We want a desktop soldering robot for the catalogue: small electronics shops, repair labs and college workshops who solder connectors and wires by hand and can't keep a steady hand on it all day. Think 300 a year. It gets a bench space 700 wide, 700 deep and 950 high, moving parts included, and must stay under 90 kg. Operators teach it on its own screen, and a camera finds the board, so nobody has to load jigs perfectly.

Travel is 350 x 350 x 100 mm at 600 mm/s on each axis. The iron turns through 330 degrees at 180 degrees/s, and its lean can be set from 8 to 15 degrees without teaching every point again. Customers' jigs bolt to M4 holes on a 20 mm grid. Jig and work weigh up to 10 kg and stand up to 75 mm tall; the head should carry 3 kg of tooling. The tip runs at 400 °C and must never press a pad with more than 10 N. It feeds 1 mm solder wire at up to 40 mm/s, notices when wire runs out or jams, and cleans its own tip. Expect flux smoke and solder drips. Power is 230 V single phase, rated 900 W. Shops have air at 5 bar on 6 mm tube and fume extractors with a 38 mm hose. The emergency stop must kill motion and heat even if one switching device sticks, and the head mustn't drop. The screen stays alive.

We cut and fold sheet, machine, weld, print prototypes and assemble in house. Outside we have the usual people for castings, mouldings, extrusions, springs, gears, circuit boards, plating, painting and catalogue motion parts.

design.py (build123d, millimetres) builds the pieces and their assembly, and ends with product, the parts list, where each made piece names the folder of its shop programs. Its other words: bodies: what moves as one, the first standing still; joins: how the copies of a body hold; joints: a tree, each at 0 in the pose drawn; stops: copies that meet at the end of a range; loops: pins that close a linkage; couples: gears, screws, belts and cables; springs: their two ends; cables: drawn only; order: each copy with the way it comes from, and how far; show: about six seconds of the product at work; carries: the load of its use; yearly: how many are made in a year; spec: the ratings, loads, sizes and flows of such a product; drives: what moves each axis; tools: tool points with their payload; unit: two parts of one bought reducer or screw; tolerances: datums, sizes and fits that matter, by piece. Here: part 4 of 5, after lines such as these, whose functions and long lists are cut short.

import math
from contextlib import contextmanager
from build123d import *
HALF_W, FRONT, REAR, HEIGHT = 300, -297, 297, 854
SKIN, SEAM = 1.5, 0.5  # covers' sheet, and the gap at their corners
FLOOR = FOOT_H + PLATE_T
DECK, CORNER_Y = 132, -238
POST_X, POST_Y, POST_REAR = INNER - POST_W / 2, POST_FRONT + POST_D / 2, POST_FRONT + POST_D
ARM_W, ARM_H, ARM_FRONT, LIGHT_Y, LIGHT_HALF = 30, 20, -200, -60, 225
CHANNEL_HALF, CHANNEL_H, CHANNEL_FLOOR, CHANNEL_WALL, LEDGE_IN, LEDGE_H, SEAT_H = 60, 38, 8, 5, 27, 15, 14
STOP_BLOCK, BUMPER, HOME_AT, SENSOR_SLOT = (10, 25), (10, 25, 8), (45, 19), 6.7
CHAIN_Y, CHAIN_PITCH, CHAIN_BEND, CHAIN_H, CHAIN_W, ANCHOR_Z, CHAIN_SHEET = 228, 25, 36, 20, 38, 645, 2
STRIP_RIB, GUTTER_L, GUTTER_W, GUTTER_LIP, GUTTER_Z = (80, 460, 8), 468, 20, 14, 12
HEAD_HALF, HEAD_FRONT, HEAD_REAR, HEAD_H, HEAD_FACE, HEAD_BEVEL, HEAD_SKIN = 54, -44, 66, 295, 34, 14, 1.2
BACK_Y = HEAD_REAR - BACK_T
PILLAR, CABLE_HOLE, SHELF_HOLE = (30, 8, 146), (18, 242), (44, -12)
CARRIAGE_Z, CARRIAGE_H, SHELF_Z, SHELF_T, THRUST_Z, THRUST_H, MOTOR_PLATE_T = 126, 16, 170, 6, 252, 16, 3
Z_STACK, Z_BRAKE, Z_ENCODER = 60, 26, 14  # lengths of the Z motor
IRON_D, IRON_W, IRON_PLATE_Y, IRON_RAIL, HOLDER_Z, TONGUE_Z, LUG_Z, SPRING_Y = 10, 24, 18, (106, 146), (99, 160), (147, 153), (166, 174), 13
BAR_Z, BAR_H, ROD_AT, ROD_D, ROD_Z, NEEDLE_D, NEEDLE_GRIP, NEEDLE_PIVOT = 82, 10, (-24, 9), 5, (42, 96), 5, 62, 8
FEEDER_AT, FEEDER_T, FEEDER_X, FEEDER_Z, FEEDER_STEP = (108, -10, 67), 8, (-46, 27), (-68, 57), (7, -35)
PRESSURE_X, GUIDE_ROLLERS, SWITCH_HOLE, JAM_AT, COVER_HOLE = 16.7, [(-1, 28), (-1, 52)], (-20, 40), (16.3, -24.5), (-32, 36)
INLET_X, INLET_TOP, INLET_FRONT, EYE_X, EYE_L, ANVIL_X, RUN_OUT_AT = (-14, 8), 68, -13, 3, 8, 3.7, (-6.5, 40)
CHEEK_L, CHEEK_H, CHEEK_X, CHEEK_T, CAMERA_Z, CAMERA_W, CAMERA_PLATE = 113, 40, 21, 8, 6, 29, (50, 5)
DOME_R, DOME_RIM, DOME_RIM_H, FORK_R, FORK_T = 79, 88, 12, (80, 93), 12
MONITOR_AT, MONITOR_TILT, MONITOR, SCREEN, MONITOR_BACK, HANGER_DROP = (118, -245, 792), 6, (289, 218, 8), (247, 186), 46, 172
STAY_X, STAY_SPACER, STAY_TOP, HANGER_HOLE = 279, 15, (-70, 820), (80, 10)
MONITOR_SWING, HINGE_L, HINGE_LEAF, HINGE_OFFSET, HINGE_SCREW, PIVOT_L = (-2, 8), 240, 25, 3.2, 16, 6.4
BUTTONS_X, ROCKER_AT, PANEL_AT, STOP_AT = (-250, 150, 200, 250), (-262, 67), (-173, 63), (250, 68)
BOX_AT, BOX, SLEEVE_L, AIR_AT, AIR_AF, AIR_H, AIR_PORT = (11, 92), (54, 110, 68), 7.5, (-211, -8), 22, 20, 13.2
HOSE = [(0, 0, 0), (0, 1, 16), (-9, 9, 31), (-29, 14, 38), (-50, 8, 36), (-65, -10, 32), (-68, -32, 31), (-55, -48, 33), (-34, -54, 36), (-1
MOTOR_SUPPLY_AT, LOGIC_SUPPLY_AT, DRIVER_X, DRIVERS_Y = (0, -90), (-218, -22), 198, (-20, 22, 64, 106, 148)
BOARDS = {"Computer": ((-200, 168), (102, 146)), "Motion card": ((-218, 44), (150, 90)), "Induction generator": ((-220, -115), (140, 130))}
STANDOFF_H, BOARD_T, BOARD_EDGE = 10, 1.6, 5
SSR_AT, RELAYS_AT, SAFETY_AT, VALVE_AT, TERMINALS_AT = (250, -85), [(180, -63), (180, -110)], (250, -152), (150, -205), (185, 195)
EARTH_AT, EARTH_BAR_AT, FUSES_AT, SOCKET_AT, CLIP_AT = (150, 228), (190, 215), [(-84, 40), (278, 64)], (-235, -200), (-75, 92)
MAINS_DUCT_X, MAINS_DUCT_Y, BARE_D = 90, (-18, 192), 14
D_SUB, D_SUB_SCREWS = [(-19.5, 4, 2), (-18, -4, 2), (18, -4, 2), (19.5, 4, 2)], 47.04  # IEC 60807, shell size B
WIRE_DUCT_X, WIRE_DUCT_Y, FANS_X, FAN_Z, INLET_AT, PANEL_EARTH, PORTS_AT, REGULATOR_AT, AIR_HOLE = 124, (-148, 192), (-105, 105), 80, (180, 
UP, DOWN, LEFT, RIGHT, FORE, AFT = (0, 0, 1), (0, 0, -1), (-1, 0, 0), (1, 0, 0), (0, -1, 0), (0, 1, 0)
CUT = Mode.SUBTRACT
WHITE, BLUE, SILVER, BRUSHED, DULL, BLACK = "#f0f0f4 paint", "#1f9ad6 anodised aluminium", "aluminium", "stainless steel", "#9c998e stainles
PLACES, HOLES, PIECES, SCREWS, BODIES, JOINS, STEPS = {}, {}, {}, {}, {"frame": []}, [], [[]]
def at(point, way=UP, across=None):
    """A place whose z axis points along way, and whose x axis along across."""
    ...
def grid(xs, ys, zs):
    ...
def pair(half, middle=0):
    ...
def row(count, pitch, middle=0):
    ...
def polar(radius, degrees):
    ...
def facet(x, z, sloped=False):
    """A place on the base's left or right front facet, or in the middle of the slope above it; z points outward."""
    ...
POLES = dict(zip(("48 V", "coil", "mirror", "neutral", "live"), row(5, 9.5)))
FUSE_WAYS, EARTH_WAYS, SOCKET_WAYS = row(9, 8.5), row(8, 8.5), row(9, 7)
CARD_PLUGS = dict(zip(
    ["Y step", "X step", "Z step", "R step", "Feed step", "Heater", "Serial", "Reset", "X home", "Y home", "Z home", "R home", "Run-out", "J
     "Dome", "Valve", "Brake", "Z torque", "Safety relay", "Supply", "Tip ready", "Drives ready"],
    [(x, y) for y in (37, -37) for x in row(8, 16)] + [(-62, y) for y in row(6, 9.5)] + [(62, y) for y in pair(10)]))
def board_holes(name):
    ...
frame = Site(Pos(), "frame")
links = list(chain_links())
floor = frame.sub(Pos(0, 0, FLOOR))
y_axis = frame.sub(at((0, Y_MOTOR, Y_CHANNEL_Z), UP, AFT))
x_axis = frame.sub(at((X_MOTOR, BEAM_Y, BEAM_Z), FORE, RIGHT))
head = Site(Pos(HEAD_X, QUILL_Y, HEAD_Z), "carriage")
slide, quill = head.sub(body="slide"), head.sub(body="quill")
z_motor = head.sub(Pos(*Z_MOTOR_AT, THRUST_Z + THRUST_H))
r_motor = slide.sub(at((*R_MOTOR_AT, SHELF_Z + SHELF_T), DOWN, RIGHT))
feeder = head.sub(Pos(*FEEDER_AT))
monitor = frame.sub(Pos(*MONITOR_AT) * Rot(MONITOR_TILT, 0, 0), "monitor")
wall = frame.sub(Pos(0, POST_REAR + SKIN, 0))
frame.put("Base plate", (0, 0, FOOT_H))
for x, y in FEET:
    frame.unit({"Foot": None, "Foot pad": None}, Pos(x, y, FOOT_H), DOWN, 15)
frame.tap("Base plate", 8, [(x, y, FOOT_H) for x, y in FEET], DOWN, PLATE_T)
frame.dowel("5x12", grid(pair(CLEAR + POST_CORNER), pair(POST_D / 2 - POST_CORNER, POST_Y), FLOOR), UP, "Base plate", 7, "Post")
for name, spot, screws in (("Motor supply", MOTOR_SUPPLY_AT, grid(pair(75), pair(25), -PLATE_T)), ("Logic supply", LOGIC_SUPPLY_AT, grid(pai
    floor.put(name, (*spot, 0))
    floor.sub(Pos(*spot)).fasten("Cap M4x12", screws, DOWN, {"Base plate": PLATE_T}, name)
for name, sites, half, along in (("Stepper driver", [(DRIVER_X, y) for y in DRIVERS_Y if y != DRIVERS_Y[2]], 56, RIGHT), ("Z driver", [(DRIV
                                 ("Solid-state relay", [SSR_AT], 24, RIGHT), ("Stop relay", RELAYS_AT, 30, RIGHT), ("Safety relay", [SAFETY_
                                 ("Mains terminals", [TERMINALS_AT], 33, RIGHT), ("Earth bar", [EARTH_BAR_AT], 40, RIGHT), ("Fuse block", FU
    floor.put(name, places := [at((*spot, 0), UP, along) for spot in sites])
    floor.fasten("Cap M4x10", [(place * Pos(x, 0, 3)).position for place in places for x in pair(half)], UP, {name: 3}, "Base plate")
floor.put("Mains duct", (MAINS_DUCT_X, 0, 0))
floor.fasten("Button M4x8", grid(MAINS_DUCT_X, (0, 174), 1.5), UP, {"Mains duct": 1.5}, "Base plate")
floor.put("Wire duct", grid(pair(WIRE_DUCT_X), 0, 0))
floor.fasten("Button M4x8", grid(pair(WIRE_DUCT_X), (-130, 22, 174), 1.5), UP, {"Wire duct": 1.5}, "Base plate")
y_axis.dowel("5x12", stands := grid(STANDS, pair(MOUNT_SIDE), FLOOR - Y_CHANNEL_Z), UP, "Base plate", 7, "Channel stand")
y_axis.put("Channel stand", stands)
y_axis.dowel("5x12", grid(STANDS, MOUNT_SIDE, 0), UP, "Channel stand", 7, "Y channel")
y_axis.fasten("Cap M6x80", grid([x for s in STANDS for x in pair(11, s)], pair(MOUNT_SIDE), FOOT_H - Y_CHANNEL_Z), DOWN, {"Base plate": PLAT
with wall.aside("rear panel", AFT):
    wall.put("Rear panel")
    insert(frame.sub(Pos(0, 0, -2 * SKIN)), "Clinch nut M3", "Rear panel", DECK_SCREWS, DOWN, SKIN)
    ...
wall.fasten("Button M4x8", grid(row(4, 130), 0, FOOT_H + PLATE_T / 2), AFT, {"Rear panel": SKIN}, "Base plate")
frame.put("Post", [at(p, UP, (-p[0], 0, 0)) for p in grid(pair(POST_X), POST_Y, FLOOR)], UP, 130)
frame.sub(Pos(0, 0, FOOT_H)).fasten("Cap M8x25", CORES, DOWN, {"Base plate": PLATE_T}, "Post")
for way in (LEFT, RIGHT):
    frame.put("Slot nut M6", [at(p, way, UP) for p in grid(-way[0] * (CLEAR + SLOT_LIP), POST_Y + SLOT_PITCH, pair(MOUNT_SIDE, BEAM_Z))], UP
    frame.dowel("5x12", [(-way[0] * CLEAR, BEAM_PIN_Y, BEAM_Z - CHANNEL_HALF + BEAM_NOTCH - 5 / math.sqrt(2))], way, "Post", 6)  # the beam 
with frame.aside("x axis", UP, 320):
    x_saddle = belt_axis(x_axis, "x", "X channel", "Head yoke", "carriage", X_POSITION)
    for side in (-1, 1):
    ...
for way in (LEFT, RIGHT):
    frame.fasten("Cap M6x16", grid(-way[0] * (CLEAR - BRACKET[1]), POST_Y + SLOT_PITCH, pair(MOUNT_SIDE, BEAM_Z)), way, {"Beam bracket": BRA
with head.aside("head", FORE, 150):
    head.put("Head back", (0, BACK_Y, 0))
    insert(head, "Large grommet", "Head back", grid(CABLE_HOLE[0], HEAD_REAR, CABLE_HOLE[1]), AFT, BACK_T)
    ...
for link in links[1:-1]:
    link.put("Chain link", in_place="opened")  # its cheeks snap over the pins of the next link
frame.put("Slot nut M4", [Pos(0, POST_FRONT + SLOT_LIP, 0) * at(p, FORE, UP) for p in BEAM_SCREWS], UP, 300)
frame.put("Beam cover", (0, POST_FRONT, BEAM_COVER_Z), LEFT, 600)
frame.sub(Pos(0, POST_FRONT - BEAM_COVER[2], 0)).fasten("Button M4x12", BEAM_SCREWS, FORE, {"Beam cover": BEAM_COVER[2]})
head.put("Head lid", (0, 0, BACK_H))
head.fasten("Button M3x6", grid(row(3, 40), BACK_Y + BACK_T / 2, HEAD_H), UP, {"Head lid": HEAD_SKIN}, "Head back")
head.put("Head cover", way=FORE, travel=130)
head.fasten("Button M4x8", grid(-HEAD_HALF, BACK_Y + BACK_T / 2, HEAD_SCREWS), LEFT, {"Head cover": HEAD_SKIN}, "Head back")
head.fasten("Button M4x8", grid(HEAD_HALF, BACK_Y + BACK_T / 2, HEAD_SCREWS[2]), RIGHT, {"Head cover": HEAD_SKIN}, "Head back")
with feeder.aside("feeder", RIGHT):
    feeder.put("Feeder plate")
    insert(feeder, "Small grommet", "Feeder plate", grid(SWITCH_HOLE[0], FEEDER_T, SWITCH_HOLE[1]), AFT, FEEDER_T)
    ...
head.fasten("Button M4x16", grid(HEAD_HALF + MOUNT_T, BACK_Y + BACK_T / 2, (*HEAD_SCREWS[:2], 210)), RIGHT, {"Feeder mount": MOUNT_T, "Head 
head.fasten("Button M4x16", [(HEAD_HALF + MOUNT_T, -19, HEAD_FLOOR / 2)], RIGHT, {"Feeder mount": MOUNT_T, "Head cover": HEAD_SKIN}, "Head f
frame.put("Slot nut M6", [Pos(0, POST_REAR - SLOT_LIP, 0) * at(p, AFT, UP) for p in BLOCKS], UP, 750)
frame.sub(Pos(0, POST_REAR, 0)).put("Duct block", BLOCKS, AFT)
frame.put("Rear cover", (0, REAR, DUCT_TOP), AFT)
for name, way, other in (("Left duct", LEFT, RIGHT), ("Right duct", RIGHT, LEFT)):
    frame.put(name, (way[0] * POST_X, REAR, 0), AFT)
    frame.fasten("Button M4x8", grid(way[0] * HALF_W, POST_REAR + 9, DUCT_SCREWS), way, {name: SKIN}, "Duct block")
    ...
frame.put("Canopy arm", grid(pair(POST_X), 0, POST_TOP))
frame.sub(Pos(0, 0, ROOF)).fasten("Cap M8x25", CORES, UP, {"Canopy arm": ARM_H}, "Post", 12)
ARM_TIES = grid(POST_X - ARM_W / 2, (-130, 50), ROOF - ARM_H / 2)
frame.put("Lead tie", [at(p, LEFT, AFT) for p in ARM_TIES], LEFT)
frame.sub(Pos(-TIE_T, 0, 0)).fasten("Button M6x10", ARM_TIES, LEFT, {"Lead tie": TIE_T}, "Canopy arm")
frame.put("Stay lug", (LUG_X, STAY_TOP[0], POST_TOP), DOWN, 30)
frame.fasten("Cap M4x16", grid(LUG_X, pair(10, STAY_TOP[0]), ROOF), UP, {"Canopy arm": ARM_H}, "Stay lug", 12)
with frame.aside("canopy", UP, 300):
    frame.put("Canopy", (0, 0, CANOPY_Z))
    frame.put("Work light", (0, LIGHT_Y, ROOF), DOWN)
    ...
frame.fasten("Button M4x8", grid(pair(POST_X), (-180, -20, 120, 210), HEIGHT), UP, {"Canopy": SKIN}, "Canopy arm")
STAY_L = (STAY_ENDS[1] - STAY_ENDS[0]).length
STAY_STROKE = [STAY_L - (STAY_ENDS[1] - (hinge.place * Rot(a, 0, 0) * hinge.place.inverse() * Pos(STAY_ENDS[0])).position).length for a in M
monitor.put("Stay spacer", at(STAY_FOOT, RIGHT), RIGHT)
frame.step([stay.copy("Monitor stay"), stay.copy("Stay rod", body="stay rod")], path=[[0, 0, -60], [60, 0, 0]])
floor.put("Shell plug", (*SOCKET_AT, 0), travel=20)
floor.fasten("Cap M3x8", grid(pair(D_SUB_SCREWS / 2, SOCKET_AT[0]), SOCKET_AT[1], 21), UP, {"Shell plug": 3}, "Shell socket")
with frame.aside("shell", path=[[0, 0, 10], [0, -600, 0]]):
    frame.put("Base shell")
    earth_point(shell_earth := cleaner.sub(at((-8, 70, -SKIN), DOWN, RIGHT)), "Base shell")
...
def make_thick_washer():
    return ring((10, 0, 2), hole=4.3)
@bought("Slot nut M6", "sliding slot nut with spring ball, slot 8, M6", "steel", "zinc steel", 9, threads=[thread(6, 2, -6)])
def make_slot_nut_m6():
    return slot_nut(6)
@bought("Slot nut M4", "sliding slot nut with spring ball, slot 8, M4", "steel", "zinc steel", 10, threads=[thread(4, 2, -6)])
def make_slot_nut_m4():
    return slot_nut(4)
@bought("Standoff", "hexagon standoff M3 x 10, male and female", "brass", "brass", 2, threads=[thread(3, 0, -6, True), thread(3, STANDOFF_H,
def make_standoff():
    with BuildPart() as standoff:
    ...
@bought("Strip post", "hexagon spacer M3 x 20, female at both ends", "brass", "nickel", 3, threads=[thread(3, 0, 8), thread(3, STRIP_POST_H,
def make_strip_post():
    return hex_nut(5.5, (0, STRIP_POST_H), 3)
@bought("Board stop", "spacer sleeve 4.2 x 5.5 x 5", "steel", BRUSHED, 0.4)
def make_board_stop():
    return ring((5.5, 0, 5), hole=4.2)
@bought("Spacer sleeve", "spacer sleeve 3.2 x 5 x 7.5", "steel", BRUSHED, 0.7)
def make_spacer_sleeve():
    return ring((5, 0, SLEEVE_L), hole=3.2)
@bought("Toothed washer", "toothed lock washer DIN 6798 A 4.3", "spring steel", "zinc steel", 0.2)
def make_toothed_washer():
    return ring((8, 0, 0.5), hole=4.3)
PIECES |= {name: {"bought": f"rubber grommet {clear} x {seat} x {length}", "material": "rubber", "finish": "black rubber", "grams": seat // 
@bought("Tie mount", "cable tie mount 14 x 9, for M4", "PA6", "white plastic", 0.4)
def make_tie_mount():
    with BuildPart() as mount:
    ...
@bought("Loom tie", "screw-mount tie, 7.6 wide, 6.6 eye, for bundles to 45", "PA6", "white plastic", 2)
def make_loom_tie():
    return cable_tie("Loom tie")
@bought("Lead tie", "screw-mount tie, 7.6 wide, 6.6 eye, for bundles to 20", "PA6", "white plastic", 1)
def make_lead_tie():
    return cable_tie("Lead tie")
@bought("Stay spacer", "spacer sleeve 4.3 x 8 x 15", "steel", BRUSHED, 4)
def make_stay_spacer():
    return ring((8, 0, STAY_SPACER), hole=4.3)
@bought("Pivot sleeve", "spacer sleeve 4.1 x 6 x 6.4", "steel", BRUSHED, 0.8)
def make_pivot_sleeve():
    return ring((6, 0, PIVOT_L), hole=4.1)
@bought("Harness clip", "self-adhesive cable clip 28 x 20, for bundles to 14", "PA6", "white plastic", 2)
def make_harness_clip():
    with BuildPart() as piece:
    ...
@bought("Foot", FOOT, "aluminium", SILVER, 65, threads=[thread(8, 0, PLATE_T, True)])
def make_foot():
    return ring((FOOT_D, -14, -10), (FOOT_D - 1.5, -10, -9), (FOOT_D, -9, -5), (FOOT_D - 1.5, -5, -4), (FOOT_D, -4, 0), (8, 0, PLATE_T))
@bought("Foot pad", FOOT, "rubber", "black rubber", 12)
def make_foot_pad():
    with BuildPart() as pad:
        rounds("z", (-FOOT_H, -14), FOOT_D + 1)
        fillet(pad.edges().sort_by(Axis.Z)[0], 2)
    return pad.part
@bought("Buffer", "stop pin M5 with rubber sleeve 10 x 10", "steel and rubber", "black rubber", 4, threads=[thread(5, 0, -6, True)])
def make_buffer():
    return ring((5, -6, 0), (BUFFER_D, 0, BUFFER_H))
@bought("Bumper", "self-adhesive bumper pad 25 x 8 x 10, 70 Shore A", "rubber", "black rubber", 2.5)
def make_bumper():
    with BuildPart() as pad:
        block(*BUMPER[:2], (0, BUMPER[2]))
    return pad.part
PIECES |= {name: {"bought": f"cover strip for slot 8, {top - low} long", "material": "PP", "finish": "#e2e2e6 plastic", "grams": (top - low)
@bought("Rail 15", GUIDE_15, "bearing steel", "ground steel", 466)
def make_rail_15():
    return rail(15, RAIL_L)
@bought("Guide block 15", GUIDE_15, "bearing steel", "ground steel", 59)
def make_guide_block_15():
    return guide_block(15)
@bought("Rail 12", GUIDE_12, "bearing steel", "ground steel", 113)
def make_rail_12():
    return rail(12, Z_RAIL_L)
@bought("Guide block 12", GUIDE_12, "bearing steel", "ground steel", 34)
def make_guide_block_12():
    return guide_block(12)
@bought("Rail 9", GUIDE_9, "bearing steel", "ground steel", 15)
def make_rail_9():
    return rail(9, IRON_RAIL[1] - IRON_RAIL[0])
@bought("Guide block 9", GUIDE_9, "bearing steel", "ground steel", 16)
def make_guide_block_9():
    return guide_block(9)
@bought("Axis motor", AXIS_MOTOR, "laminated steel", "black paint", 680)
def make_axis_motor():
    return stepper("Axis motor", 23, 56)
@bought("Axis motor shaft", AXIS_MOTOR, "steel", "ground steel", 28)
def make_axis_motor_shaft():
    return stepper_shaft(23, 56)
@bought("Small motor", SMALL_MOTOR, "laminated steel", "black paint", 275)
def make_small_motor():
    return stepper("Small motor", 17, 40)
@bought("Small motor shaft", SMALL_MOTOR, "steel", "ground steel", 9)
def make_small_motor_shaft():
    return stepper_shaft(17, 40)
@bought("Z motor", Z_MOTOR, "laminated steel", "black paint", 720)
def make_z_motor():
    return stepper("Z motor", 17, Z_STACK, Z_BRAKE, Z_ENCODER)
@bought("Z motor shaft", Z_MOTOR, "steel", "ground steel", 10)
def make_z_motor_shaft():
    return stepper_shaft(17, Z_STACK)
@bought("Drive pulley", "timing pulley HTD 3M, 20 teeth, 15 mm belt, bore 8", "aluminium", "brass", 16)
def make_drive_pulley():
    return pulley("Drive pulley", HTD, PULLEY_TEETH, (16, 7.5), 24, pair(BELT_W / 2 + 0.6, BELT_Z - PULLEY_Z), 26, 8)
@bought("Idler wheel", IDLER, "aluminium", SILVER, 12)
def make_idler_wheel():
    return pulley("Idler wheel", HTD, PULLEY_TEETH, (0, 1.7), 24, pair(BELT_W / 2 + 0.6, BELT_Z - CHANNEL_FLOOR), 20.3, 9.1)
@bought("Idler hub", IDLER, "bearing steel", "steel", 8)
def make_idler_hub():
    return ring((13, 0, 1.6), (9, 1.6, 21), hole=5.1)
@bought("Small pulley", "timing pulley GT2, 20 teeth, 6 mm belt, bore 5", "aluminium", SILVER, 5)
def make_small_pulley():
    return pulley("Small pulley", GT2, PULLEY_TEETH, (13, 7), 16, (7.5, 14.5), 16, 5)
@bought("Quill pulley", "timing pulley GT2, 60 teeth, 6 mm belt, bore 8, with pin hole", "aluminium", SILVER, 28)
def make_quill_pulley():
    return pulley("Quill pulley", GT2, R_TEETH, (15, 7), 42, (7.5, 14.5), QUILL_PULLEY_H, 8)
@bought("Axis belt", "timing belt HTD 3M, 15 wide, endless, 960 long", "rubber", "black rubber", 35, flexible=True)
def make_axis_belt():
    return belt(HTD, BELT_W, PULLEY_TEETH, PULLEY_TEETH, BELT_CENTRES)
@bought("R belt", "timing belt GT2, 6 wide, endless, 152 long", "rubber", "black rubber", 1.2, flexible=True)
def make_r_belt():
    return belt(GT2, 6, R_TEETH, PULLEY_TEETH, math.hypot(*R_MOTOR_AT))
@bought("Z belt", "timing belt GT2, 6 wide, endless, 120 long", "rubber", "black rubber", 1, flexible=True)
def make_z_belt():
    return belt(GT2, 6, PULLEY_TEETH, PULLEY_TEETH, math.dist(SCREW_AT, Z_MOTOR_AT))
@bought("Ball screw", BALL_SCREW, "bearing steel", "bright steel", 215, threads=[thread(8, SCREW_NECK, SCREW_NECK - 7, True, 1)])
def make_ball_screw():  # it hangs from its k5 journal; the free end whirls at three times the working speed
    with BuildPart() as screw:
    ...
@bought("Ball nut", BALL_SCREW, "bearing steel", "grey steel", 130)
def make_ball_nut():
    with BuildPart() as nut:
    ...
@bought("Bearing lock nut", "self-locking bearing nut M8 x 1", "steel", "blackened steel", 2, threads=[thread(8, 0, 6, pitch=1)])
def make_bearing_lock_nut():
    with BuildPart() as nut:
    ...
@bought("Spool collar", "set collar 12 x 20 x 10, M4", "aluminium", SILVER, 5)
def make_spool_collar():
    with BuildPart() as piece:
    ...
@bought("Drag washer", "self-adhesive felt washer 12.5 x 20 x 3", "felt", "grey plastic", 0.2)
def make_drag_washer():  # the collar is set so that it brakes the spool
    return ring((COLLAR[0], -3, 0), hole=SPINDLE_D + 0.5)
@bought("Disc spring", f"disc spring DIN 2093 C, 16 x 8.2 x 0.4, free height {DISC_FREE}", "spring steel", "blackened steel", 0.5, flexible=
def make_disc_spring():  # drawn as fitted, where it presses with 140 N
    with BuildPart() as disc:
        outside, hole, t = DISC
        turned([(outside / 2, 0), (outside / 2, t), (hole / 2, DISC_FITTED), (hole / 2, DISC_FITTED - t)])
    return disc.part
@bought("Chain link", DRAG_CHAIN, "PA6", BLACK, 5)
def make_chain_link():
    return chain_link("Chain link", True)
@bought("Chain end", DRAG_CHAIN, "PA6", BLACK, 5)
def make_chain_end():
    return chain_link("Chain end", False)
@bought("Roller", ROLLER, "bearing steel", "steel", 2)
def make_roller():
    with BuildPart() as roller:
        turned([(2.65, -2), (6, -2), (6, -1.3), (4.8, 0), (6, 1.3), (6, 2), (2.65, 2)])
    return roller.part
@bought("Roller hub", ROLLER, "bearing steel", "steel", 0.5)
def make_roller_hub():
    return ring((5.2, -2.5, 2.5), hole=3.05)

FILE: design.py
# ---------------------------------------------------------------- Bought pieces: iron, vision, monitor and cleaner

@bought("Iron", "induction soldering iron 400 W with type K thermocouple", "stainless steel", BRUSHED, 75, threads=[thread(8, 24, 36, True, 0.75)])
def make_iron():
    with BuildPart() as piece:
        stepped((8, 24, 56), (IRON_D - 0.04, 56, HOLDER_Z[1]), (13, HOLDER_Z[1], HOLDER_Z[1] + 13))
        with Locations(Pos(0, 0, HOLDER_Z[1] + 7) * Rot(0, 40, 0)):
            Cylinder(4.5, 34, align=(Align.CENTER, Align.CENTER, Align.MIN))
        with Locations(Pos(0, 0, HOLDER_Z[1] + 7) * Rot(0, 40, 0) * Pos(0, 0, 31)):  # the lead's clamp and its two screws
            Box(16, 4, 5)
            with Locations(*grid(pair(6), 0, 0)):
                Cylinder(1.8, 7, rotation=(90, 0, 0))
        bore("z", (24, 37), 4.1)
        bore("z", (24, 24.4), 4.8)
    return piece.part


@bought("Tip", "iron-plated soldering tip for induction irons, cone 1 mm", "copper", "nickel", 5)
def make_tip():
    with BuildPart() as tip:
        shaft([(1, 0), (5, 12), (5, 22), (7, 22), (7, 24), (4, 24), (4, 35.6), (3.2, 36)])
    return tip.part


@bought("Sleeve nut", "tip sleeve nut M8 x 0.75 for induction irons", "stainless steel", "copper", 5, threads=[thread(8, 36, 23, pitch=0.75)])
def make_sleeve_nut():
    with BuildPart() as nut:
        turned([(2.8, 20), (4.5, 20), (5.5, 22), (5.5, 36), (4, 36), (4, 22), (2.8, 22)])
    return nut.part


@bought("Needle", "solder feed needle for 1.0 mm wire with tube nut", "stainless steel", BRUSHED, 12)
def make_needle():
    with BuildPart() as piece:
        r = NEEDLE_D / 2 - 0.02
        turned([(0.6, 5), (0.9, 5), (0.9, 22), (r, 30), (r, 76), (4, 78), (4, 92), (3, 94), (2.05, 94), (2.05, 82), (1.3, 82), (0.6, 79)])
    return piece.part


@bought("Camera", "GigE machine vision camera 29 x 29 x 42, C mount, 24 V 3 W", "aluminium", "black paint", 90)
def make_camera():
    with BuildPart() as piece:
        prism("z", (-CHEEK_H / 2, 22), rectangle(CAMERA_W, CAMERA_W, 2))
        block((0, 13), 22, (22, 40))
        rounds("z", (40, 52), 9, [(6.5, 0)])
        holes("Camera")
        bore("z", (-CHEEK_H / 2, 5 - CHEEK_H / 2), 25.4)  # C mount
        bore("z", (17, 22), 8, [(-7, 0)])
    return piece.part


PIECES["Camera"]["threads"] = [thread(25.4, -CHEEK_H / 2, 5 - CHEEK_H / 2, pitch=0.794), thread(8, (-7, 0, 22), (-7, 0, 17), pitch=1)]
LENS = "C-mount lens 25 mm f/1.4"


@bought("Camera plug", "round power and trigger plug M8, 6 poles", "brass", "nickel", 10, threads=[thread(8, 0, -4, True, 1)])
def make_camera_plug():
    return ring((8, -4, 0), (10, 0, 7), (11.5, 7, 15), (9.5, 15, 21))


@bought("Lens", LENS, "aluminium", "black paint", 70, threads=[thread(25.4, 0, 2, True, 0.794)])
def make_lens():
    with BuildPart() as lens:
        stepped((29, -48, -44), (27, -44, -40), (29, -40, -29), (30, -29, -16), (27, -16, -12), (29, -12, 0), (25.4, 0, 2))
        bore("z", (-48, -44), 23)
        bore("z", (-39, -31), 1.4, [polar(14.7, a) for a in range(0, 360, 20)])  # the focus ring's grip
        rounds("x", (-17, -14), 1.6, spots(0, (-20, -26)))
        rounds("x", (-22, -17), 3.6, spots(0, (-20, -26)))
    return lens.part


@bought("Lens ring", LENS, "aluminium", "chrome", 2)
def make_lens_ring():
    return ring((29.5, -16, -12), hole=27)


@bought("Dome light", "LED dome light 176 mm, white, 24 V 12 W", "aluminium", "#101012 paint", 420)
def make_dome_light():
    with BuildPart() as dome:
        with Locations((0, 0, -11)):
            Sphere(math.hypot(DOME_R, 11), arc_size1=0, align=None)
        stepped((2 * DOME_RIM, -DOME_RIM_H, 0), hole=124)
        with Locations((0, 0, -11)):
            Sphere(DOME_R - 1, arc_size1=0, align=None, mode=CUT)
        bore("z", (0, DOME_R), 34)
        holes("Dome light")
    return dome.part


MONITOR_UNIT = "open-frame touch monitor 12 inch, VESA 75, 24 V 15 W"
SCREEN_Z = (-11 - SCREEN[1], -11)


@bought("Monitor", MONITOR_UNIT, "steel and glass", "#161616 paint", 1900)
def make_monitor():
    with BuildPart() as case:
        prism("y", (0, MONITOR[2]), rectangle(MONITOR[0], (-MONITOR[1], 0), 2))
        block(260, (MONITOR[2], MONITOR_BACK), (-165, -25))
        block(SCREEN[0] + 2.4, (0, 3), (SCREEN_Z[0] - 1.2, SCREEN_Z[1] + 1.2), CUT)
        holes("Monitor")
    return case.part


@bought("Screen", MONITOR_UNIT, "glass", "#c6d2ee plastic", 230)
def make_screen():
    with BuildPart() as glass:
        block(SCREEN[0], (1, 3), SCREEN_Z)
    return glass.part


STAY = "lockable gas strut 6/15 with eyes, 200 long, stroke 20"
PISTON = (100, 104)


@bought("Monitor stay", STAY, "steel", BRUSHED, 85)
def make_monitor_stay():
    with BuildPart() as tube:
        stepped((15, 85, STAY_L - 26), (5.8, STAY_L - 26, STAY_L - 4))
        rounds("x", pair(3), 13, [(0, STAY_L)])
        bore("x", pair(3), 6.1, [(0, STAY_L)])
        bore("z", (85, PISTON[0]), 5.9)
        bore("z", (PISTON[0] + STAY_STROKE[0], PISTON[1] + STAY_STROKE[1]), 12.1)
    return tube.part


@bought("Stay rod", STAY, "steel", "chrome", 25)
def make_stay_rod():
    with BuildPart() as rod:
        stepped((5.8, 4, PISTON[0]), (12, *PISTON))
        rounds("x", pair(3), 13)
        bore("x", pair(3), 6.1)
    return rod.part


HINGE = "piano hinge 50 x 1.5, 240 long, steel, holes every 60"


def hinge_leaf(name, pin):
    """The pin lies along x; the leaf reaches along y."""
    with BuildPart() as piece:
        sheet = (HINGE_OFFSET - SKIN, HINGE_OFFSET)
        block(HINGE_L, (HINGE_OFFSET + 0.3, HINGE_LEAF), sheet)
        for x in row(6, 40, 10):
            rounds("x", pair(9.9, x), 6)
            block(pair(9.9, x), (0, HINGE_LEAF), sheet)
        if pin:
            rounds("x", pair(HINGE_L / 2), 3)
        else:
            bore("x", pair(HINGE_L / 2), 3.1)
        holes(name)
    return piece.part


@bought("Monitor hinge", HINGE, "steel", "zinc steel", 95)
def make_monitor_hinge():
    return hinge_leaf("Monitor hinge", True)


@bought("Monitor hinge leaf", HINGE, "steel", "zinc steel", 80)
def make_monitor_hinge_leaf():
    return hinge_leaf("Monitor hinge leaf", False)


@bought("Work light", "LED bar light 450 mm with end tabs, 24 V 8 W", "aluminium", "white plastic", 220)
def make_work_light():
    with BuildPart() as bar:
        prism("x", pair(LIGHT_HALF), mirrored([(14, 0), (14, -22, 10)]))
        prism("z", (-SKIN, 0), rectangle(pair(LIGHT_HALF + 16), 16, 3))
        holes("Work light")
    return bar.part


HOSE_KIT = "jointed air hose 1/4 inch with valve and round nozzle, M8 with thread sealant"
HOSE_PATH = Edge.make_spline([Vector(p) + (0, 0, 34) for p in HOSE])


@bought("Hose valve", HOSE_KIT, "acetal", "#f07c28 plastic", 9, threads=[thread(8, 0, -5, True)])
def make_hose_valve():
    with BuildPart() as valve:
        turned([(0, -5), (4, -5), (4, 0), (7, 0), (7, 10), (5, 15), (7, 18), (7, 32), (5, 34), (0, 34)])
        hexagon(15, (0, 8))
        rounds("y", (-11, 10), 13, [(0, 25)])
        prism("y", (10, 13), [(-15, 38, 2), (-9, 14, 2), (4, 18), (4, 32)])
        bore("z", (-5, 34), 4)
    return valve.part


@bought("Jointed hose", HOSE_KIT, "acetal", "#1f2090 plastic", 26)
def make_jointed_hose():
    with BuildPart() as hose:
        beads = round(HOSE_PATH.length / 11)
        stations = [0, *[(k + 0.74) / (beads + 0.48) for k in range(beads)], 1]
        with Locations(*[at(HOSE_PATH @ t, HOSE_PATH % t) for t in stations[1:-1]]):
            Sphere(7.8)
        with Locations(at(HOSE_PATH @ 0), at(HOSE_PATH @ 1, -(HOSE_PATH % 1))):
            Cylinder(4.5, 6, align=(Align.CENTER, Align.CENTER, Align.MIN))
        for a, b in zip(stations, stations[1:]):
            run = HOSE_PATH @ b - HOSE_PATH @ a
            with Locations(at(HOSE_PATH @ a + run / 2, run)):
                Cone(2.4, 1.7, run.length + 1.6, mode=CUT)
    return hose.part


@bought("Hose nozzle", HOSE_KIT, "acetal", "#f07c28 plastic", 2)
def make_hose_nozzle():
    with BuildPart() as nozzle:
        end = at(HOSE_PATH @ 1, HOSE_PATH % 1)
        with BuildSketch(Plane(end * Rot(90, 0, 0))):
            Polygon((1.5, 0), (7.5, 0), (7.5, 4), (5, 8), (3, 20), (1.5, 20), align=None)
        revolve(axis=Axis(HOSE_PATH @ 1, HOSE_PATH % 1))
    return nozzle.part


@bought("Tube fitting", "tube fitting M5 with clamping nut, for 4 mm tube", "brass", "nickel", 4, threads=[thread(5, 0, -4, True)])
def make_tube_fitting():
    with BuildPart() as fitting:
        hexagon(7, (4, 13))
        stepped((5, -4, 0), (7, 0, 1.5), (6, 1.5, 4), hole=2.5)
        bore("z", (2, 13), 4)
    return fitting.part


@bought("Air fitting", "push-in fitting M5 with gasket, for 6 mm tube", "brass", "nickel", 6, threads=[thread(5, 0, -4, True)])
def make_air_fitting():
    with BuildPart() as fitting:
        stepped((5, -4, 0), (10, 0, 13), (8, 13, 14), (11, 14, 16), hole=2.5)
        bore("z", (4, 16), 6)
    return fitting.part


@bought("Brass wool", "tip cleaning wool refill", "brass wool", "#3a3426 paint", 30)
def make_brass_wool():
    with BuildPart() as wool:
        prism("y", pair(36), rectangle(BOX[0] - 7, (0, BOX[2] - 8), 14))
    return wool.part


# ---------------------------------------------------------------- Bought pieces: electrics and air

@bought("Push button", "metal push button 22 mm, momentary, 2 NO, 24 V 2 A", "stainless steel", "chrome", 28, threads=[thread(22, 0, -14, True, 1)])
def make_push_button():
    with BuildPart() as button:
        turned([(0, -28), (9, -28), (9, -14), (11, -14), (11, 0), (12.5, 0), (12.5, 0.8), (10, 2.5), (8, 2.5), (8, 1), (7.2, 1), (7.2, 2.5), (0, 2.8)])
    return button.part


@bought("Button nut", "panel nut M22 x 1", "brass", "nickel", 4, threads=[thread(22, 0, -3, pitch=1)])
def make_button_nut():
    return hex_nut(25, (-3, 0), 22)


@bought("Emergency stop", "emergency stop 16 mm, latching, 2 NC, 24 V 3 A", "aluminium", "#b01e3c paint", 30, threads=[thread(16, 0, -12, True, 1)])
def make_emergency_stop():
    with BuildPart() as button:
        turned([(0, -32), (7, -32), (7, -12), (8, -12), (8, 0), (11, 0), (11, 3), (9, 3), (9, 8), (13, 10), (13.5, 19), (12, 22), (6, 23.5), (0, 24)])
    return button.part


@bought("Stop nut", "panel nut M16 x 1", "brass", "nickel", 3, threads=[thread(16, 0, -3, pitch=1)])
def make_stop_nut():
    return hex_nut(19, (-3, 0), 16)


def snap_in(width, height, depth):
    """The body of a panel unit behind its bezel, with a sprung catch on each side."""
    block(width, height, (-depth, 0))
    for s in (-1, 1):
        x = s * width / 2
        block((x - s * 2, x - s * 0.8), height, (-12, -0.5), CUT)
        block((x - s, x), height, (-1.2, -0.5), CUT)
        prism("y", pair(height / 4), [(x, -SKIN), (x + s * 0.6, -SKIN), (x, -6)])


@bought("Rocker switch", "rocker switch 21 x 15, 24 V 6 A", "PA6", BLACK, 5)
def make_rocker_switch():
    with BuildPart() as switch:
        snap_in(13, 19, 16)
        prism("z", (0, 2), rectangle(15, 21, 1))
        prism("x", pair(5), [(-7.5, 2), (7.5, 2), (7.5, 2.6), (0, 3), (-7.5, 5.5)])
    return switch.part


TEMPERATURE = "temperature controller panel with touch keys, type K input, analogue output, ready and limit contacts, 24 V 2 W"


@bought("Temperature panel", TEMPERATURE, "ABS", "#74767e plastic", 90)
def make_temperature_panel():
    with BuildPart() as panel:
        snap_in(74, 56, 26)
        prism("z", (0, 3), rectangle(82, 64, 3))
        block(65, 52, (1.5, 3), CUT)
    return panel.part


@bought("Temperature display", TEMPERATURE, "glass", "#10141c plastic", 10)
def make_temperature_display():
    with BuildPart() as glass:
        block(65, 52, (1.5, 2.5))
        for x in row(4, 15):
            prism("z", (2.5, 2.8), rectangle(pair(5.5, x), (-22, -14), 1.5))
    return glass.part


@bought("Home sensor", "slotted photo sensor, 5 mm slot, NPN, 24 V 15 mA", "PBT", BLACK, 4)
def make_home_sensor():
    with BuildPart() as sensor:
        block(26, 7, (0, 3.5))
        block(6.5, (-6, 18.5), (0, 2 * SENSOR_SLOT))
        block(6.5, (9.5, 18.5), pair(2.5, SENSOR_SLOT), CUT)
        holes("Home sensor")
    return sensor.part


def microswitch(*feeler):
    with BuildPart() as switch:
        for limits in ((12.8, (0, 5.8), 6.4), *feeler):
            block(*limits)
        bore("y", (0, 5.8), 2.2, spots(pair(3.25), 0))
    return switch.part


@bought("Run-out switch", "sub-miniature microswitch 13 mm with end feeler, 24 V 0.1 A", "PBT", BLACK, 1)
def make_run_out_switch():
    with BuildPart() as switch:
        nose = ANVIL_X - RUN_OUT_AT[0] - 0.1
        add(microswitch(((6.4, 8.4), (4.5, 4.8), 4), ((8.1, 8.4), (-5.8, 4.8), 4)))
        prism("y", (-5.8, -2.6), [(8.4, -2), (nose, -0.2), (nose, 0.2), (8.4, 2)])
    return switch.part


@bought("Jam switch", "sub-miniature microswitch 13 mm with feeler, 24 V 0.1 A", "PBT", BLACK, 1)
def make_jam_switch():  # the feeler stands beside the outlet's funnel, where wire that buckles presses it
    return microswitch(((-5, -4), (1, 4.8), (3.2, 4)), ((-5, 16.5), (1, 4.8), (3.9, 4.2)), ((15, 16.5), (0.7, 1), (2.4, 4.2)), ((15, 16.5), (-6, 1), (2.4, 2.7)))


@bought("Motor supply", "enclosed power supply 230 V to 48 V, 350 W", "aluminium", SILVER, 760)
def make_motor_supply():
    with BuildPart() as supply:
        block(215, 115, (0, 30))
        block((92, 107.5), 100, (14, 30), CUT)
        rounds("z", (14, 17), 6, spots(100, row(9, 9.5)))
        bore("z", (28, 30), 56, [(-72, 0)])
        slots("z", (29, 30), 3, 18, spots(72, row(12, 8)))
        holes("Motor supply")
    return supply.part


@bought("Logic supply", "enclosed power supply 230 V to 24 V, 150 W", "aluminium", SILVER, 480)
def make_logic_supply():
    with BuildPart() as supply:
        block(159, 30, (0, 97))
        block((65, 79.5), (-15, 1), (15, 90), CUT)
        rounds("y", (-2, 1), 6, spots(72, row(7, 9.5, 52)))
        bore("z", (96, 97), 5, spots(row(16, 8, -8), row(3, 8)))
        holes("Logic supply")
    return supply.part


def driver_case(name):
    with BuildPart() as driver:
        block(118, 34, (0, 3))
        block(100, 34, (0, 66))
        for z in row(6, 9, 35):
            block(100, (9, 17), pair(3, z), CUT)
        for terminals in ((-44, -12), (10, 44)):
            block(terminals, (-12, 0), (66, 76))
        holes(name)
    return driver.part


@bought("Stepper driver", "two-phase microstep driver 20 to 50 V, 4.2 A, with ready contact", "aluminium", "black paint", 270)
def make_stepper_driver():
    return driver_case("Stepper driver")


@bought("Z driver", "closed-loop two-phase driver 20 to 50 V, 4.2 A, with ready and brake contacts", "aluminium", "black paint", 280)
def make_z_driver():
    return driver_case("Z driver")

def flanged(name, foot, case, terminals):
    """A unit on a 3 mm foot, with screw terminals on top."""
    with BuildPart() as unit:
        block(*foot, (0, 3))
        block(*case[:2], (0, case[2]))
        rounds("z", (case[2], case[2] + 3), 6, terminals)
        holes(name)
    return unit.part


@bought("Solid-state relay", "solid-state relay 25 A, 230 V, control 3 to 32 V", "PBT", BLACK, 110)
def make_solid_state_relay():
    return flanged("Solid-state relay", (58, 45), (38, 45, 23), spots(pair(13), pair(14)))


@bought("Stop relay", "mini contactor, three poles 250 V 20 A, mirror contact, coil 24 V, covered terminals", "PBT", "grey plastic", 190)
def make_stop_relay():
    return flanged("Stop relay", (68, 45), (50, 45, 57), spots(list(POLES.values()), pair(15)))


@bought("Safety relay", "emergency stop relay, two channels, immediate contact and contacts with 0.3 s off-delay, monitored reset and feedback, 24 V 2 W", "PA6", "#e8c020 plastic", 160)
def make_safety_relay():
    return flanged("Safety relay", (86, 36), (66, 36, 62), spots(row(4, 15), pair(11)))


@bought("Fuse block", "fuse block, 8 ways with fuses 5 x 20 and common return, 48 V 15 A", "PA6", BLACK, 80)
def make_fuse_block():
    return flanged("Fuse block", (98, 34), (78, 34, 26), spots(FUSE_WAYS, pair(11)))


@bought("Earth bar", "earth bar, 8 screw terminals for 2.5 mm2", "brass", "brass", 70)
def make_earth_bar():
    return flanged("Earth bar", (90, 10), (70, 10, 10), spots(EARTH_WAYS, 0))


@bought("Shell socket", "D-sub 25 socket module with screw terminals, two contacts type K, 24 V 3 A", "PA6", "green plastic", 60)
def make_shell_socket():
    with BuildPart() as module:
        add(flanged("Shell socket", (84, 30), (64, 30, 18), spots(SOCKET_WAYS, 11.5)))
        prism("z", (12, 18), D_SUB, CUT)
    return module.part


@bought("Shell plug", "D-sub 25 plug with hood, side entry, 24 V 3 A", "zinc", "nickel", 45)
def make_shell_plug():
    with BuildPart() as piece:
        prism("z", (12, 18), D_SUB)
        block(54, 15, (18, 21))
        prism("y", pair(7.5), [(-20, 21), (20, 21), (20, 52, 2), (-4, 52, 4), (-20, 34, 4)])
        holes("Shell plug")
    return piece.part


@bought("Mains terminals", "covered terminal block, 6 ways, 600 V 15 A", "PA6", BLACK, 60)
def make_mains_terminals():
    return flanged("Mains terminals", (76, 22), (56, 22, 16), spots(row(6, 9), pair(5)))


@bought("Air valve", "solenoid valve 3/2 with 6 mm fittings, 24 V 3 W, 0.8 MPa", "aluminium", SILVER, 150)
def make_air_valve():
    with BuildPart() as valve:
        block(54, 22, (0, 3))
        block(34, 22, (0, 28))
        block(24, 22, (28, 58))
        rounds("y", (11, 26), 12, spots(pair(9), 16))
        bore("y", (14, 26), 6, spots(pair(9), 16))
        holes("Air valve")
    return valve.part


@bought("Filter regulator", "air filter regulator with 6 mm fittings, 0.05 to 0.8 MPa", "aluminium", "grey plastic", 190)
def make_filter_regulator():
    with BuildPart() as unit:
        block(40, (0, 40), 26)
        rounds("z", (-52, 40), 28, [(0, 22)])
        rounds("x", pair(30), 12, [(28, 0)])
        for port in ((-30, -20), (20, 30)):
            bore("x", port, 6, [(28, 0)])
        holes("Filter regulator")
    return unit.part


def slotted_duct(name, span):
    with BuildPart() as piece:
        prism("y", span, mirrored([(12.5, 0), (12.5, 40), (11, 40), (11, 1.5)]))
        slots("x", pair(13), 8, 50, spots(row((span[1] - span[0]) // 21, 21, sum(span) / 2), 40), 90)
        holes(name)
    return piece.part


@bought("Wire duct", "slotted wire duct 25 x 40, 340 long", "PVC", "#a9b4bc plastic", 70)
def make_wire_duct():
    return slotted_duct("Wire duct", WIRE_DUCT_Y)


@bought("Mains duct", "slotted wire duct 25 x 40, 210 long", "PVC", "#a9b4bc plastic", 45)
def make_mains_duct():
    return slotted_duct("Mains duct", MAINS_DUCT_Y)


@bought("Earth tag", "ring terminal M4, 1.5 mm2", "copper", "tin", 1)
def make_earth_tag():
    with BuildPart() as tag:
        rounds("z", (0, 0.8), 9)
        block((0, 16), 4, (0, 0.8))
        block((9, 16), 4, (0, 4))
        holes("Earth tag")
    return tag.part


def populated(name, parts, cans):
    """A bought board with its large parts (x, y, height) and capacitors."""
    with BuildPart() as card:
        block(*BOARDS[name][1], (0, BOARD_T))
        bore("z", (0, BOARD_T), 3.2, board_holes(name))
        for x, y, height in parts:
            block(x, y, (BOARD_T, height))
        rounds("z", (BOARD_T, cans[1]), cans[0], cans[2])
    return card.part


@bought("Computer", "single-board industrial computer 3.5 inch, 24 V 25 W", "FR4", "green plastic", 350)
def make_computer():
    fins = [(pair(1, x), (-30, 30), 24) for x in row(9, 6, -12)]
    return populated("Computer", [((-38, 14), (-30, 30), 8), *fins, *[((30, 51), pair(8, y), 16) for y in row(5, 24)]], (8, 12, spots(row(4, 12, -15), 50)))


@bought("Induction generator", "induction soldering generator module, 230 V 400 W, with overheat cut-out", "FR4", "green plastic", 900)
def make_induction_generator():
    parts = [((-58, -16), (14, 54), 40), ((15, 50), (-40, -10), 30), ((-4, 4), (-55, 55), 45), ((56, 68), (0, 50), 14), ((-30, -10), (-63, -53), 12)]
    return populated("Induction generator", parts, (22, 38, [(-48, -14), (-22, -14), (30, 30)]))


@bought("Fan", "fan 60 x 25, 24 V 2 W", "PBT", BLACK, 55)
def make_fan():
    with BuildPart() as fan:
        prism("z", (0, 25), rectangle(60, 60, 4))
        bore("z", (0, 25), 57)
        rounds("z", (1, 24), 26)
        with Locations(*[Rot(0, 0, 360 * k / 7) * Pos(20, 0, 12.5) * Rot(35, 0, 0) for k in range(7)]):
            Box(17.5, 1, 16)
        holes("Fan")
    return fan.part


def wall_unit(name, sockets):
    with BuildPart() as unit:
        prism("y", (0, 3), rectangle(68, 32, 3))
        block(47, (-24, 0), 27)
        for x, z in sockets:
            block(x, (-12, 3), z, CUT)
        holes(name)
    return unit.part


@bought("Mains inlet", "IEC 60320 C14 inlet with switch and 6.3 A fuse, 250 V", "PA6", BLACK, 35)
def make_mains_inlet():
    return wall_unit("Mains inlet", [((-21, 3), 17), ((8, 20), 19)])


@bought("Data ports", "panel coupler with RJ45 and two USB sockets", "PA6", BLACK, 30)
def make_data_ports():
    return wall_unit("Data ports", [((-19, -5), 12), ((4, 17), (2, 8)), ((4, 17), (-8, -2))])


# ---------------------------------------------------------------- Cables and tubes

CABLES, LANES = [], {side: iter(grid(row(5, 4, side * WIRE_DUCT_X), 0, row(11, 3.1, FLOOR + 22.5))) for side in (-1, 1)}
POWER, SIGNAL, LIVE, NEUTRAL, EARTH, TUBE = "black rubber", "grey plastic", "brown plastic", "blue plastic", "#9acd32 plastic", "#e8e8ec plastic"
MAINS, THERMOCOUPLE, TWIN = "#e06a10 plastic", "green plastic", ("red plastic", BLACK)
OVER_DUCT, CROSSING, MOTOR_PLUG = FLOOR + 50, -171, (23.2, 0, -51.5)


def on(site, *points):
    """Stations of a cable on the site's body; a point's second three numbers are the cable's direction there."""
    return [(site.body, Vector(site.point(*p[:3])), Vector(site.way(p[3:])).normalized() if len(p) > 3 else None) for p in points]


def cable(d, finish, *runs):
    """A cable, or with two finishes a pair of wires, through its stations. A station without a direction is an end, or a corner that is rounded."""
    stations, through = [s for run in runs for s in run], []
    stations = [s for s, before in zip(stations, [None, *stations]) if not before or (s[1] - before[1]).length > 0.01]
    for k, (body, point, way) in enumerate(stations):
        legs = [b[1] - a[1] for a, b in zip(stations[max(k - 1, 0) : k + 1], stations[max(k, 1) : k + 2])]
        if way or len(legs) == 1 or legs[0].get_angle(legs[1]) < 1:
            through.append((body, point, way or legs[0].normalized()))
        else:
            whole = [j in (0, len(stations) - 1) or bool(stations[j][2]) for j in (k - 1, k + 1)]
            back = min(4 * d * math.tan(math.radians(legs[0].get_angle(legs[1])) / 2), *[leg.length * (0.95 if own else 0.48) for leg, own in zip(legs, whole)])
            through += [(body, point + leg.normalized() * back * sign, leg.normalized()) for leg, sign in zip(legs, (-1, 1))]
    for size, colour, shift in [(d / 2, finish[0], d / 6), (d / 2, finish[1], -d / 6)] if finish == TWIN else [(d, finish, 0)]:
        rounded = [[body, *[[round(v, 3) for v in vector] for vector in (point + (shift,) * 3, way)]] for body, point, way in through]
        CABLES.append({"d": size, "finish": colour, "through": rounded})


def terminal(spot, x, y, z, rise=15):
    """The way up from a terminal on the base plate."""
    x, y, z = spot[0] + x, spot[1] + y, FLOOR + z
    return on(frame, (x, y, z), (x, y, max(z + rise, OVER_DUCT)))


def plug(name):
    return terminal(BOARDS["Motion card"][0], *CARD_PLUGS[name], STANDOFF_H + BOARD_T)


def socket(k):
    return terminal(BOARDS["Computer"][0], 36, row(5, 24)[k], STANDOFF_H + 16, 24)


def driver(k, x):
    return terminal((DRIVER_X, DRIVERS_Y[k]), x, -6, 76, 16 + x / 8)


def logic(k):
    x, y, z = LOGIC_SUPPLY_AT[0] + 72, LOGIC_SUPPLY_AT[1] - 2, FLOOR + row(7, 9.5, 52)[k]
    return on(frame, (x, y, z), (x, y - 24, z), *[(x, y - 24, OVER_DUCT + 14)] * (z < OVER_DUCT))


def fuse(block, way, side=-1, rise=15):
    """Way 0 of a fuse block is its feed."""
    return terminal(FUSES_AT[block], 11 * side, FUSE_WAYS[way], 29, rise)


def pole(relay, name, side, rise=12):
    return terminal(RELAYS_AT[relay], POLES[name], 15 * side, 60, rise)


def safety(k):
    return terminal(SAFETY_AT, *spots(row(4, 15), pair(11))[k], 65, 10 + k // 2 * 3.5)


def shell_socket(k):
    """From a terminal of the shell's socket to the left duct's front end."""
    run = terminal(SOCKET_AT, SOCKET_WAYS[k], 11.5, 21, 64 - 4 * k)
    return run + on(frame, (-WIRE_DUCT_X - 24, CROSSING - 14, run[-1][1].Z))


def earth_bar(k):
    return terminal(EARTH_BAR_AT, EARTH_WAYS[k], 0, 13, 37 + k)


def lane(run, taken=None):
    """A free lane of the wire duct on the run's side, and the way down into it."""
    last = run[-1][1]
    x, _, z = taken or next(LANES[math.copysign(1, last.X)])
    return run + on(frame, (x, last.Y, last.Z), (x, last.Y, z)), x, z


def loom(d, finish, start, end):
    """A cable between two places in the base, by way of the wire ducts."""
    down, x1, z1 = lane(start)
    up, x2, z2 = lane(end, (x1, 0, z1) if x1 * end[-1][1].X > 0 else None)
    cable(d, finish, down, on(frame, *[(x, CROSSING + abs(x1) - WIRE_DUCT_X, z) for x, z in ((x1, z1), (x2, z2))] * (x1 * x2 < 0)), up[::-1])


def from_mains(k):
    """A sheathed cable from the mains terminals to the front end of the mains duct."""
    run, x = terminal(TERMINALS_AT, 18 * k - 18, -5, 19, 48 + 7 * k), MAINS_DUCT_X + 7 - 7 * k
    return run + on(frame, (x, 178, run[-1][1].Z), (x, 178, FLOOR + 35), (x, MAINS_DUCT_Y[0], FLOOR + 35))


def service_loop(y):
    """Across the front of the base and back to the clip in the shell: slack for the shell's whole way out."""
    return on(frame, (-100, y + 4, FLOOR + 7), (100, y + 4, FLOOR + 7), (170, y + 25, FLOOR + 7), (170, y + 25, 82), (100, y + 4, 82), (CLIP_AT[0] + 40, y, CLIP_AT[1]), (CLIP_AT[0] - 12, y, CLIP_AT[1]))


def riser(start, u, v, top, side=-1):
    """From the base past a post and up the duct behind it; u and v: the cable's place in the bundle."""
    z, y = OVER_DUCT + u, WIRE_DUCT_Y[1] - 10 * side + v
    if start[-1][1].Y < 130 or start[-1][1].X * side < 0:
        start, x, low = lane(start)
        if x * side < 0:
            start += on(frame, (x, CROSSING + abs(x) - WIRE_DUCT_X, low))
            x, _, low = next(LANES[side])
            start += on(frame, (x, start[-1][1].Y, low))
        start += on(frame, (x, 110, low), (x, 160, z), (x, y, z))
    return start + on(frame, (side * (241 - v), y, z), (side * (241 - v), POST_REAR, z), *[(side * (POST_X - u), REAR - 14 + v, height) for height in (z, top - u)])


def along_arm(start, u, end):
    """Up the right duct, and forward through the ties on the canopy's arm."""
    x, _, z = ARM_TIES[0]
    return riser(start, u, -8, z, 1) + on(frame, *[(x - 10, y, z - u) for y in (REAR - 22, end)])


def to_head(start, u, v):
    """On through the drag chain, to the back of the head."""
    chain = [station for link in links for station in on(link, (CHAIN_PITCH / 2, u, v, *RIGHT))]
    return riser(start, u, v, 668) + on(frame, (-190, REAR - 14 + v, 668 - u, *RIGHT)) + on(links[0], (-15, u, v, *RIGHT)) + chain + on(head, (-47 - u, 140, 208 - v, 0, -1, 0.3))


def into_head(x, z):
    x, z = CABLE_HOLE[0] + x, CABLE_HOLE[1] + z
    return on(head, (x, HEAD_REAR + 4, z, *FORE), (x, BACK_Y - 2, z, *FORE))


def into_feeder(x):
    return on(head, (20, 92 + x, 222, *RIGHT), (72 + x, 56, 200, 0, -1, -2)) + on(feeder, *[(COVER_HOLE[0] + x, COVER_HOLE[1], FEEDER_Z[1] + z, *DOWN) for z in (6, -2)])


# Mains: two cores of 0.75 mm2 in a sheath; the links round the solid-state relay are sheathed single cores
GENERATOR_AT = BOARDS["Induction generator"][0]
for x, finish in zip(pair(13.5), (LIVE, NEUTRAL)):
    cable(2.6, finish, on(wall, (TERMINALS_AT[0] + x, -24, INLET_AT[1])), terminal(TERMINALS_AT, x, 5, 19, INLET_AT[1] - FLOOR - 19)[::-1])
cable(6, MAINS, from_mains(0), on(frame, (97, -39, FLOOR + 35), (97, -39, 120)), terminal(RELAYS_AT[0], 14, 15, 60, 32)[::-1])
cable(6, MAINS, from_mains(1), on(frame, (MAINS_DUCT_X - 2, -108, FLOOR + 35)), on(floor.sub(Pos(*MOTOR_SUPPLY_AT)), (100, -38, 37), (100, -38, 17)))
cable(6, MAINS, from_mains(2), on(frame, (83, -42, FLOOR + 35), (-105, -42, FLOOR + 35), (-105, -60, 118), (-144, -60, 118), (-144, -60, FLOOR + 23.5)), logic(0)[:1])
cable(4, MAINS, pole(0, "live", -1, 20), terminal(SSR_AT, -13, 14, 26, 54)[::-1])
cable(4, MAINS, terminal(SSR_AT, 13, 14, 26, 62), pole(1, "live", 1, 28)[::-1])
cable(4, MAINS, pole(0, "neutral", -1, 14), pole(1, "neutral", 1, 14)[::-1])
cable(6, MAINS, terminal(RELAYS_AT[1], 14, -15, 60, 32), on(frame, (100, -153, 120), (100, -153, FLOOR + 4), (-104, -153, FLOOR + 4), (-104, -153, 104), (-158, -140, 104)), terminal(GENERATOR_AT, 62, 8, STANDOFF_H + 14, 52)[::-1])

# Earth: one wire to a terminal
LOOP_Y = FRONT + SKIN + 11
cable(2.6, EARTH, on(wall, (INLET_AT[0] + 5, -20, INLET_AT[1] - 13.5)), on(floor, (INLET_AT[0] + 5, EARTH_AT[1], 2.9), (EARTH_AT[0] + 16, EARTH_AT[1], 2.9)))
cable(2.6, EARTH, earth_bar(0)[:1], on(frame, (EARTH_BAR_AT[0] + EARTH_WAYS[0], EARTH_BAR_AT[1], PANEL_EARTH[1])), on(panel_earth, (34, 0, 2.9), (16, 0, 2.9)))
to_shell = on(shell_earth, (16, 0, 2.9), (105, 0, 2.9)) + on(frame, (-104, -235, DECK - 5), (-104, LOOP_Y - 2, CLIP_AT[1])) + service_loop(LOOP_Y - 6)[::-1] + on(frame, (-108, CROSSING - 20, OVER_DUCT + 8))
for k, end in enumerate((to_shell, logic(2), logic(3), terminal(MOTOR_SUPPLY_AT, 100, -19, 17), terminal(MOTOR_SUPPLY_AT, 100, -9.5, 17), terminal(GENERATOR_AT, 62, 24, STANDOFF_H + 14)), 1):
    loom(2.6, EARTH, earth_bar(k), end)

# 48 V and the stop circuit
loom(5, TWIN, terminal(MOTOR_SUPPLY_AT, 100, 14, 17), pole(0, "48 V", 1))
for d, finish, name in ((5, TWIN, "48 V"), (3, TWIN, "coil"), (1.5, SIGNAL, "mirror")):
    cable(d, finish, pole(0, name, -1), pole(1, name, 1)[::-1])
loom(5, TWIN, pole(1, "48 V", -1), fuse(1, 0, rise=46))
loom(3, TWIN, safety(0), pole(1, "coil", -1, 18))
for relay, side in ((0, 1), (1, -1)):
    loom(1.5, SIGNAL, safety(1 + relay), pole(relay, "mirror", side, 22))
loom(3, TWIN, safety(3), plug("Safety relay"))
loom(4.5, SIGNAL, safety(4), shell_socket(8))  # both channels of the emergency stop, and Reset

# Drivers
for k, axis in enumerate(("Y", "X", "Z", "R", "Feed")):
    cable(3.4, TWIN, fuse(1, k + 2, rise=67), driver(k, 38)[::-1])
    loom(3, SIGNAL, plug(f"{axis} step"), driver(k, -28))
    if k:
        cable(2.4, TWIN, driver(k - 1, -42), driver(k, -38)[::-1])
loom(2.4, TWIN, plug("Drives ready"), driver(0, -38))
loom(2.4, TWIN, plug("Z torque"), driver(2, -34))

# 24 V and controls
loom(5, TWIN, logic(5), fuse(0, 0))
loom(3.4, TWIN, fuse(0, 1), plug("Supply"))
loom(3.4, TWIN, fuse(0, 2), terminal(BOARDS["Computer"][0], 46, -48, STANDOFF_H + 16))
loom(3, TWIN, fuse(0, 3), safety(5))
loom(3, TWIN, fuse(0, 4), shell_socket(7))
for way, x in enumerate(FANS_X, 5):
    loom(2.4, TWIN, fuse(0, way), on(wall, *[(math.copysign(abs(x) - 26, x), y, FAN_Z - 17) for y in (-26.5, -40)]))
for name, way in (("Start", 6), ("Stop", 6), ("Reset", 5), ("Tip ready", 5), ("Heater", 4)):
    loom(3, TWIN, plug(name), shell_socket(way))
loom(3, TWIN, shell_socket(3), terminal(SSR_AT, 13, -14, 26, 46) + on(frame, (SSR_AT[0] - 20, RELAYS_AT[1][1], FLOOR + 72)))
loom(3, TWIN, socket(0), shell_socket(2))
loom(3, TWIN, plug("Valve"), terminal(VALVE_AT, 0, 0, 58))
cable(3, SIGNAL, plug("Serial"), socket(1)[::-1])
cable(3, SIGNAL, shell_socket(0)[:2], terminal(GENERATOR_AT, -20, -58, STANDOFF_H + 12, 63)[::-1])
cable(3, THERMOCOUPLE, shell_socket(1)[:2], terminal(GENERATOR_AT, 62, 47, STANDOFF_H + 14, 57)[::-1])
for x, y in ((-12, 0), (10, 24)):
    cable(4.5, SIGNAL, on(wall, *[(PORTS_AT[0] + x, depth, PORTS_AT[1]) for depth in (-24, -42)]), terminal(BOARDS["Computer"][0], 46, y, STANDOFF_H + 16, 46)[::-1])
cable(4.5, POWER, lane(driver(0, 18))[0], on(y_axis, (55, -WIRE_DUCT_X, -51.5), (55, 0, -51.5), MOTOR_PLUG))
in_gutter = (-CHANNEL_HALF - 10, GUTTER_Z + 2.5)
loom(3, SIGNAL, plug("Y home"), on(y_axis, (HOME_AT[0] - 3.2, *in_gutter), (-36, *in_gutter), (-36, in_gutter[0], -12), (38, -100, -12)))

# The shell's harness, and its wires from the clip to each control
cable(9, SIGNAL, on(floor, (SOCKET_AT[0] + 20, SOCKET_AT[1], 44), (-92, SOCKET_AT[1], 44)), service_loop(LOOP_Y))
CONTROLS = [(facet(x, 0, True), 28, 3, TWIN) for x in BUTTONS_X] + [(facet(*ROCKER_AT), 16, 3, TWIN), (facet(*PANEL_AT), 26, 6, SIGNAL)]
CONTROLS += [(facet(*STOP_AT) * Pos(x, 0, 0), 32, 3, TWIN) for x in pair(3)] + [(facet(BUTTONS_X[-1], 0, True) * Pos(4, 0, 0), 28, 3, TWIN)]  # to the safety relay
for k, (place, depth, d, finish) in enumerate(CONTROLS):
    tail = on(frame.sub(place), (0, 0, -depth - 14), (0, 0, -depth))
    over = [(-100, -262, 112), (100, -262, 112), (120, -222, 98 + 2 * k)] if place.position.X > 0 else [(-125, -225, 100)]
    cable(d, finish, on(frame, (CLIP_AT[0] - 12, LOOP_Y, CLIP_AT[1]), (-100, LOOP_Y, CLIP_AT[1]), *over), tail)

# X beam and canopy
cable(4.5, POWER, riser(driver(1, 18), 8, 8.5, 618), on(x_axis, (60, -18, -107.5), (60, 0, -51.5), MOTOR_PLUG))
cable(3, POWER, riser(plug("X home"), -8, 8.5, 572), on(x_axis, (10, -48, -107.5), (10, -74, -60), *[(HOME_AT[0], -CHANNEL_HALF - SENSOR_SLOT, z) for z in (-10, 13)]))
for d, start, u in ((5, socket(4), -5), (3.4, fuse(0, 7), 0)):
    x, z = HANGER_HOLE[0] + u, HANGER_HOLE[1]
    cable(d, POWER, along_arm(start, u, -145), on(monitor, (x, MONITOR_BACK + 30, z), (x, 24, z), (x, 24, -25)))
cable(3, TWIN, along_arm(fuse(0, 8), 5, LIGHT_Y), on(frame, (LIGHT_HALF, LIGHT_Y, ARM_TIES[0][2] - 5)))

# Head and feeder
cable(4.5, POWER, to_head(driver(2, 18), 7, -4), into_head(-6, 0), on(z_motor, (13, 54, -29, -0.6, -1, -0.4), (0, 16.2, 4.5 - Z_STACK, *FORE)))
cable(3, TWIN, to_head(plug("Brake"), -13, 3), into_head(0, -3), on(z_motor, (16, 54, -36, -0.6, -1, -0.7), (0, 20.2, -Z_STACK - Z_BRAKE / 2, *FORE)))
cable(3, SIGNAL, to_head(driver(2, -16), 8, 3), into_head(-5, -6), on(z_motor, (12, 50, -50, -0.3, -0.6, -1), (0, 18.2, -Z_STACK - Z_BRAKE - Z_ENCODER / 2, *FORE)))
cable(3, SIGNAL, to_head(plug("Z home"), -9.5, 3), into_head(-3, 7), on(head, (7, 42, 252, -1, 0, 0), (-5, BACK_Y - SENSOR_SLOT, 224, *DOWN)))
cable(4.5, POWER, to_head(driver(3, 18), 12, -4), into_head(6, -2), on(head, (30, 30, 262, 0, -0.4, 1), (30, -6, 288, 0, -1, -0.5)), on(r_motor, (0, 49, -60, *UP), (0, 16.2, -35.5, *FORE)))
cable(3, SIGNAL, to_head(plug("R home"), -6, 3), into_head(5, 5), on(head, (40, 32, 266, 0.3, -0.4, 1), (44, 2, 288, *FORE)), on(slide, (42, -29, 256, *DOWN), (*SHELF_HOLE, SHELF_Z + 25, *DOWN), (*SHELF_HOLE, SHELF_Z - 12), (31.3, -26.7, SHELF_Z - 12)))
cable(4.5, POWER, to_head(driver(4, 18), 12, 3), into_feeder(0), on(feeder, (-38, 43.5, 17, *DOWN), (-16.2, 43.5, 0, *RIGHT)))
(x1, z1), (x2, z2) = SWITCH_HOLE, JAM_AT
cable(2, TWIN, to_head(plug("Run-out"), 2, 3), into_feeder(4), on(feeder, (x1, 26, z1), (x1, -4, z1), (RUN_OUT_AT[0] - 6.4, -4, z1)))
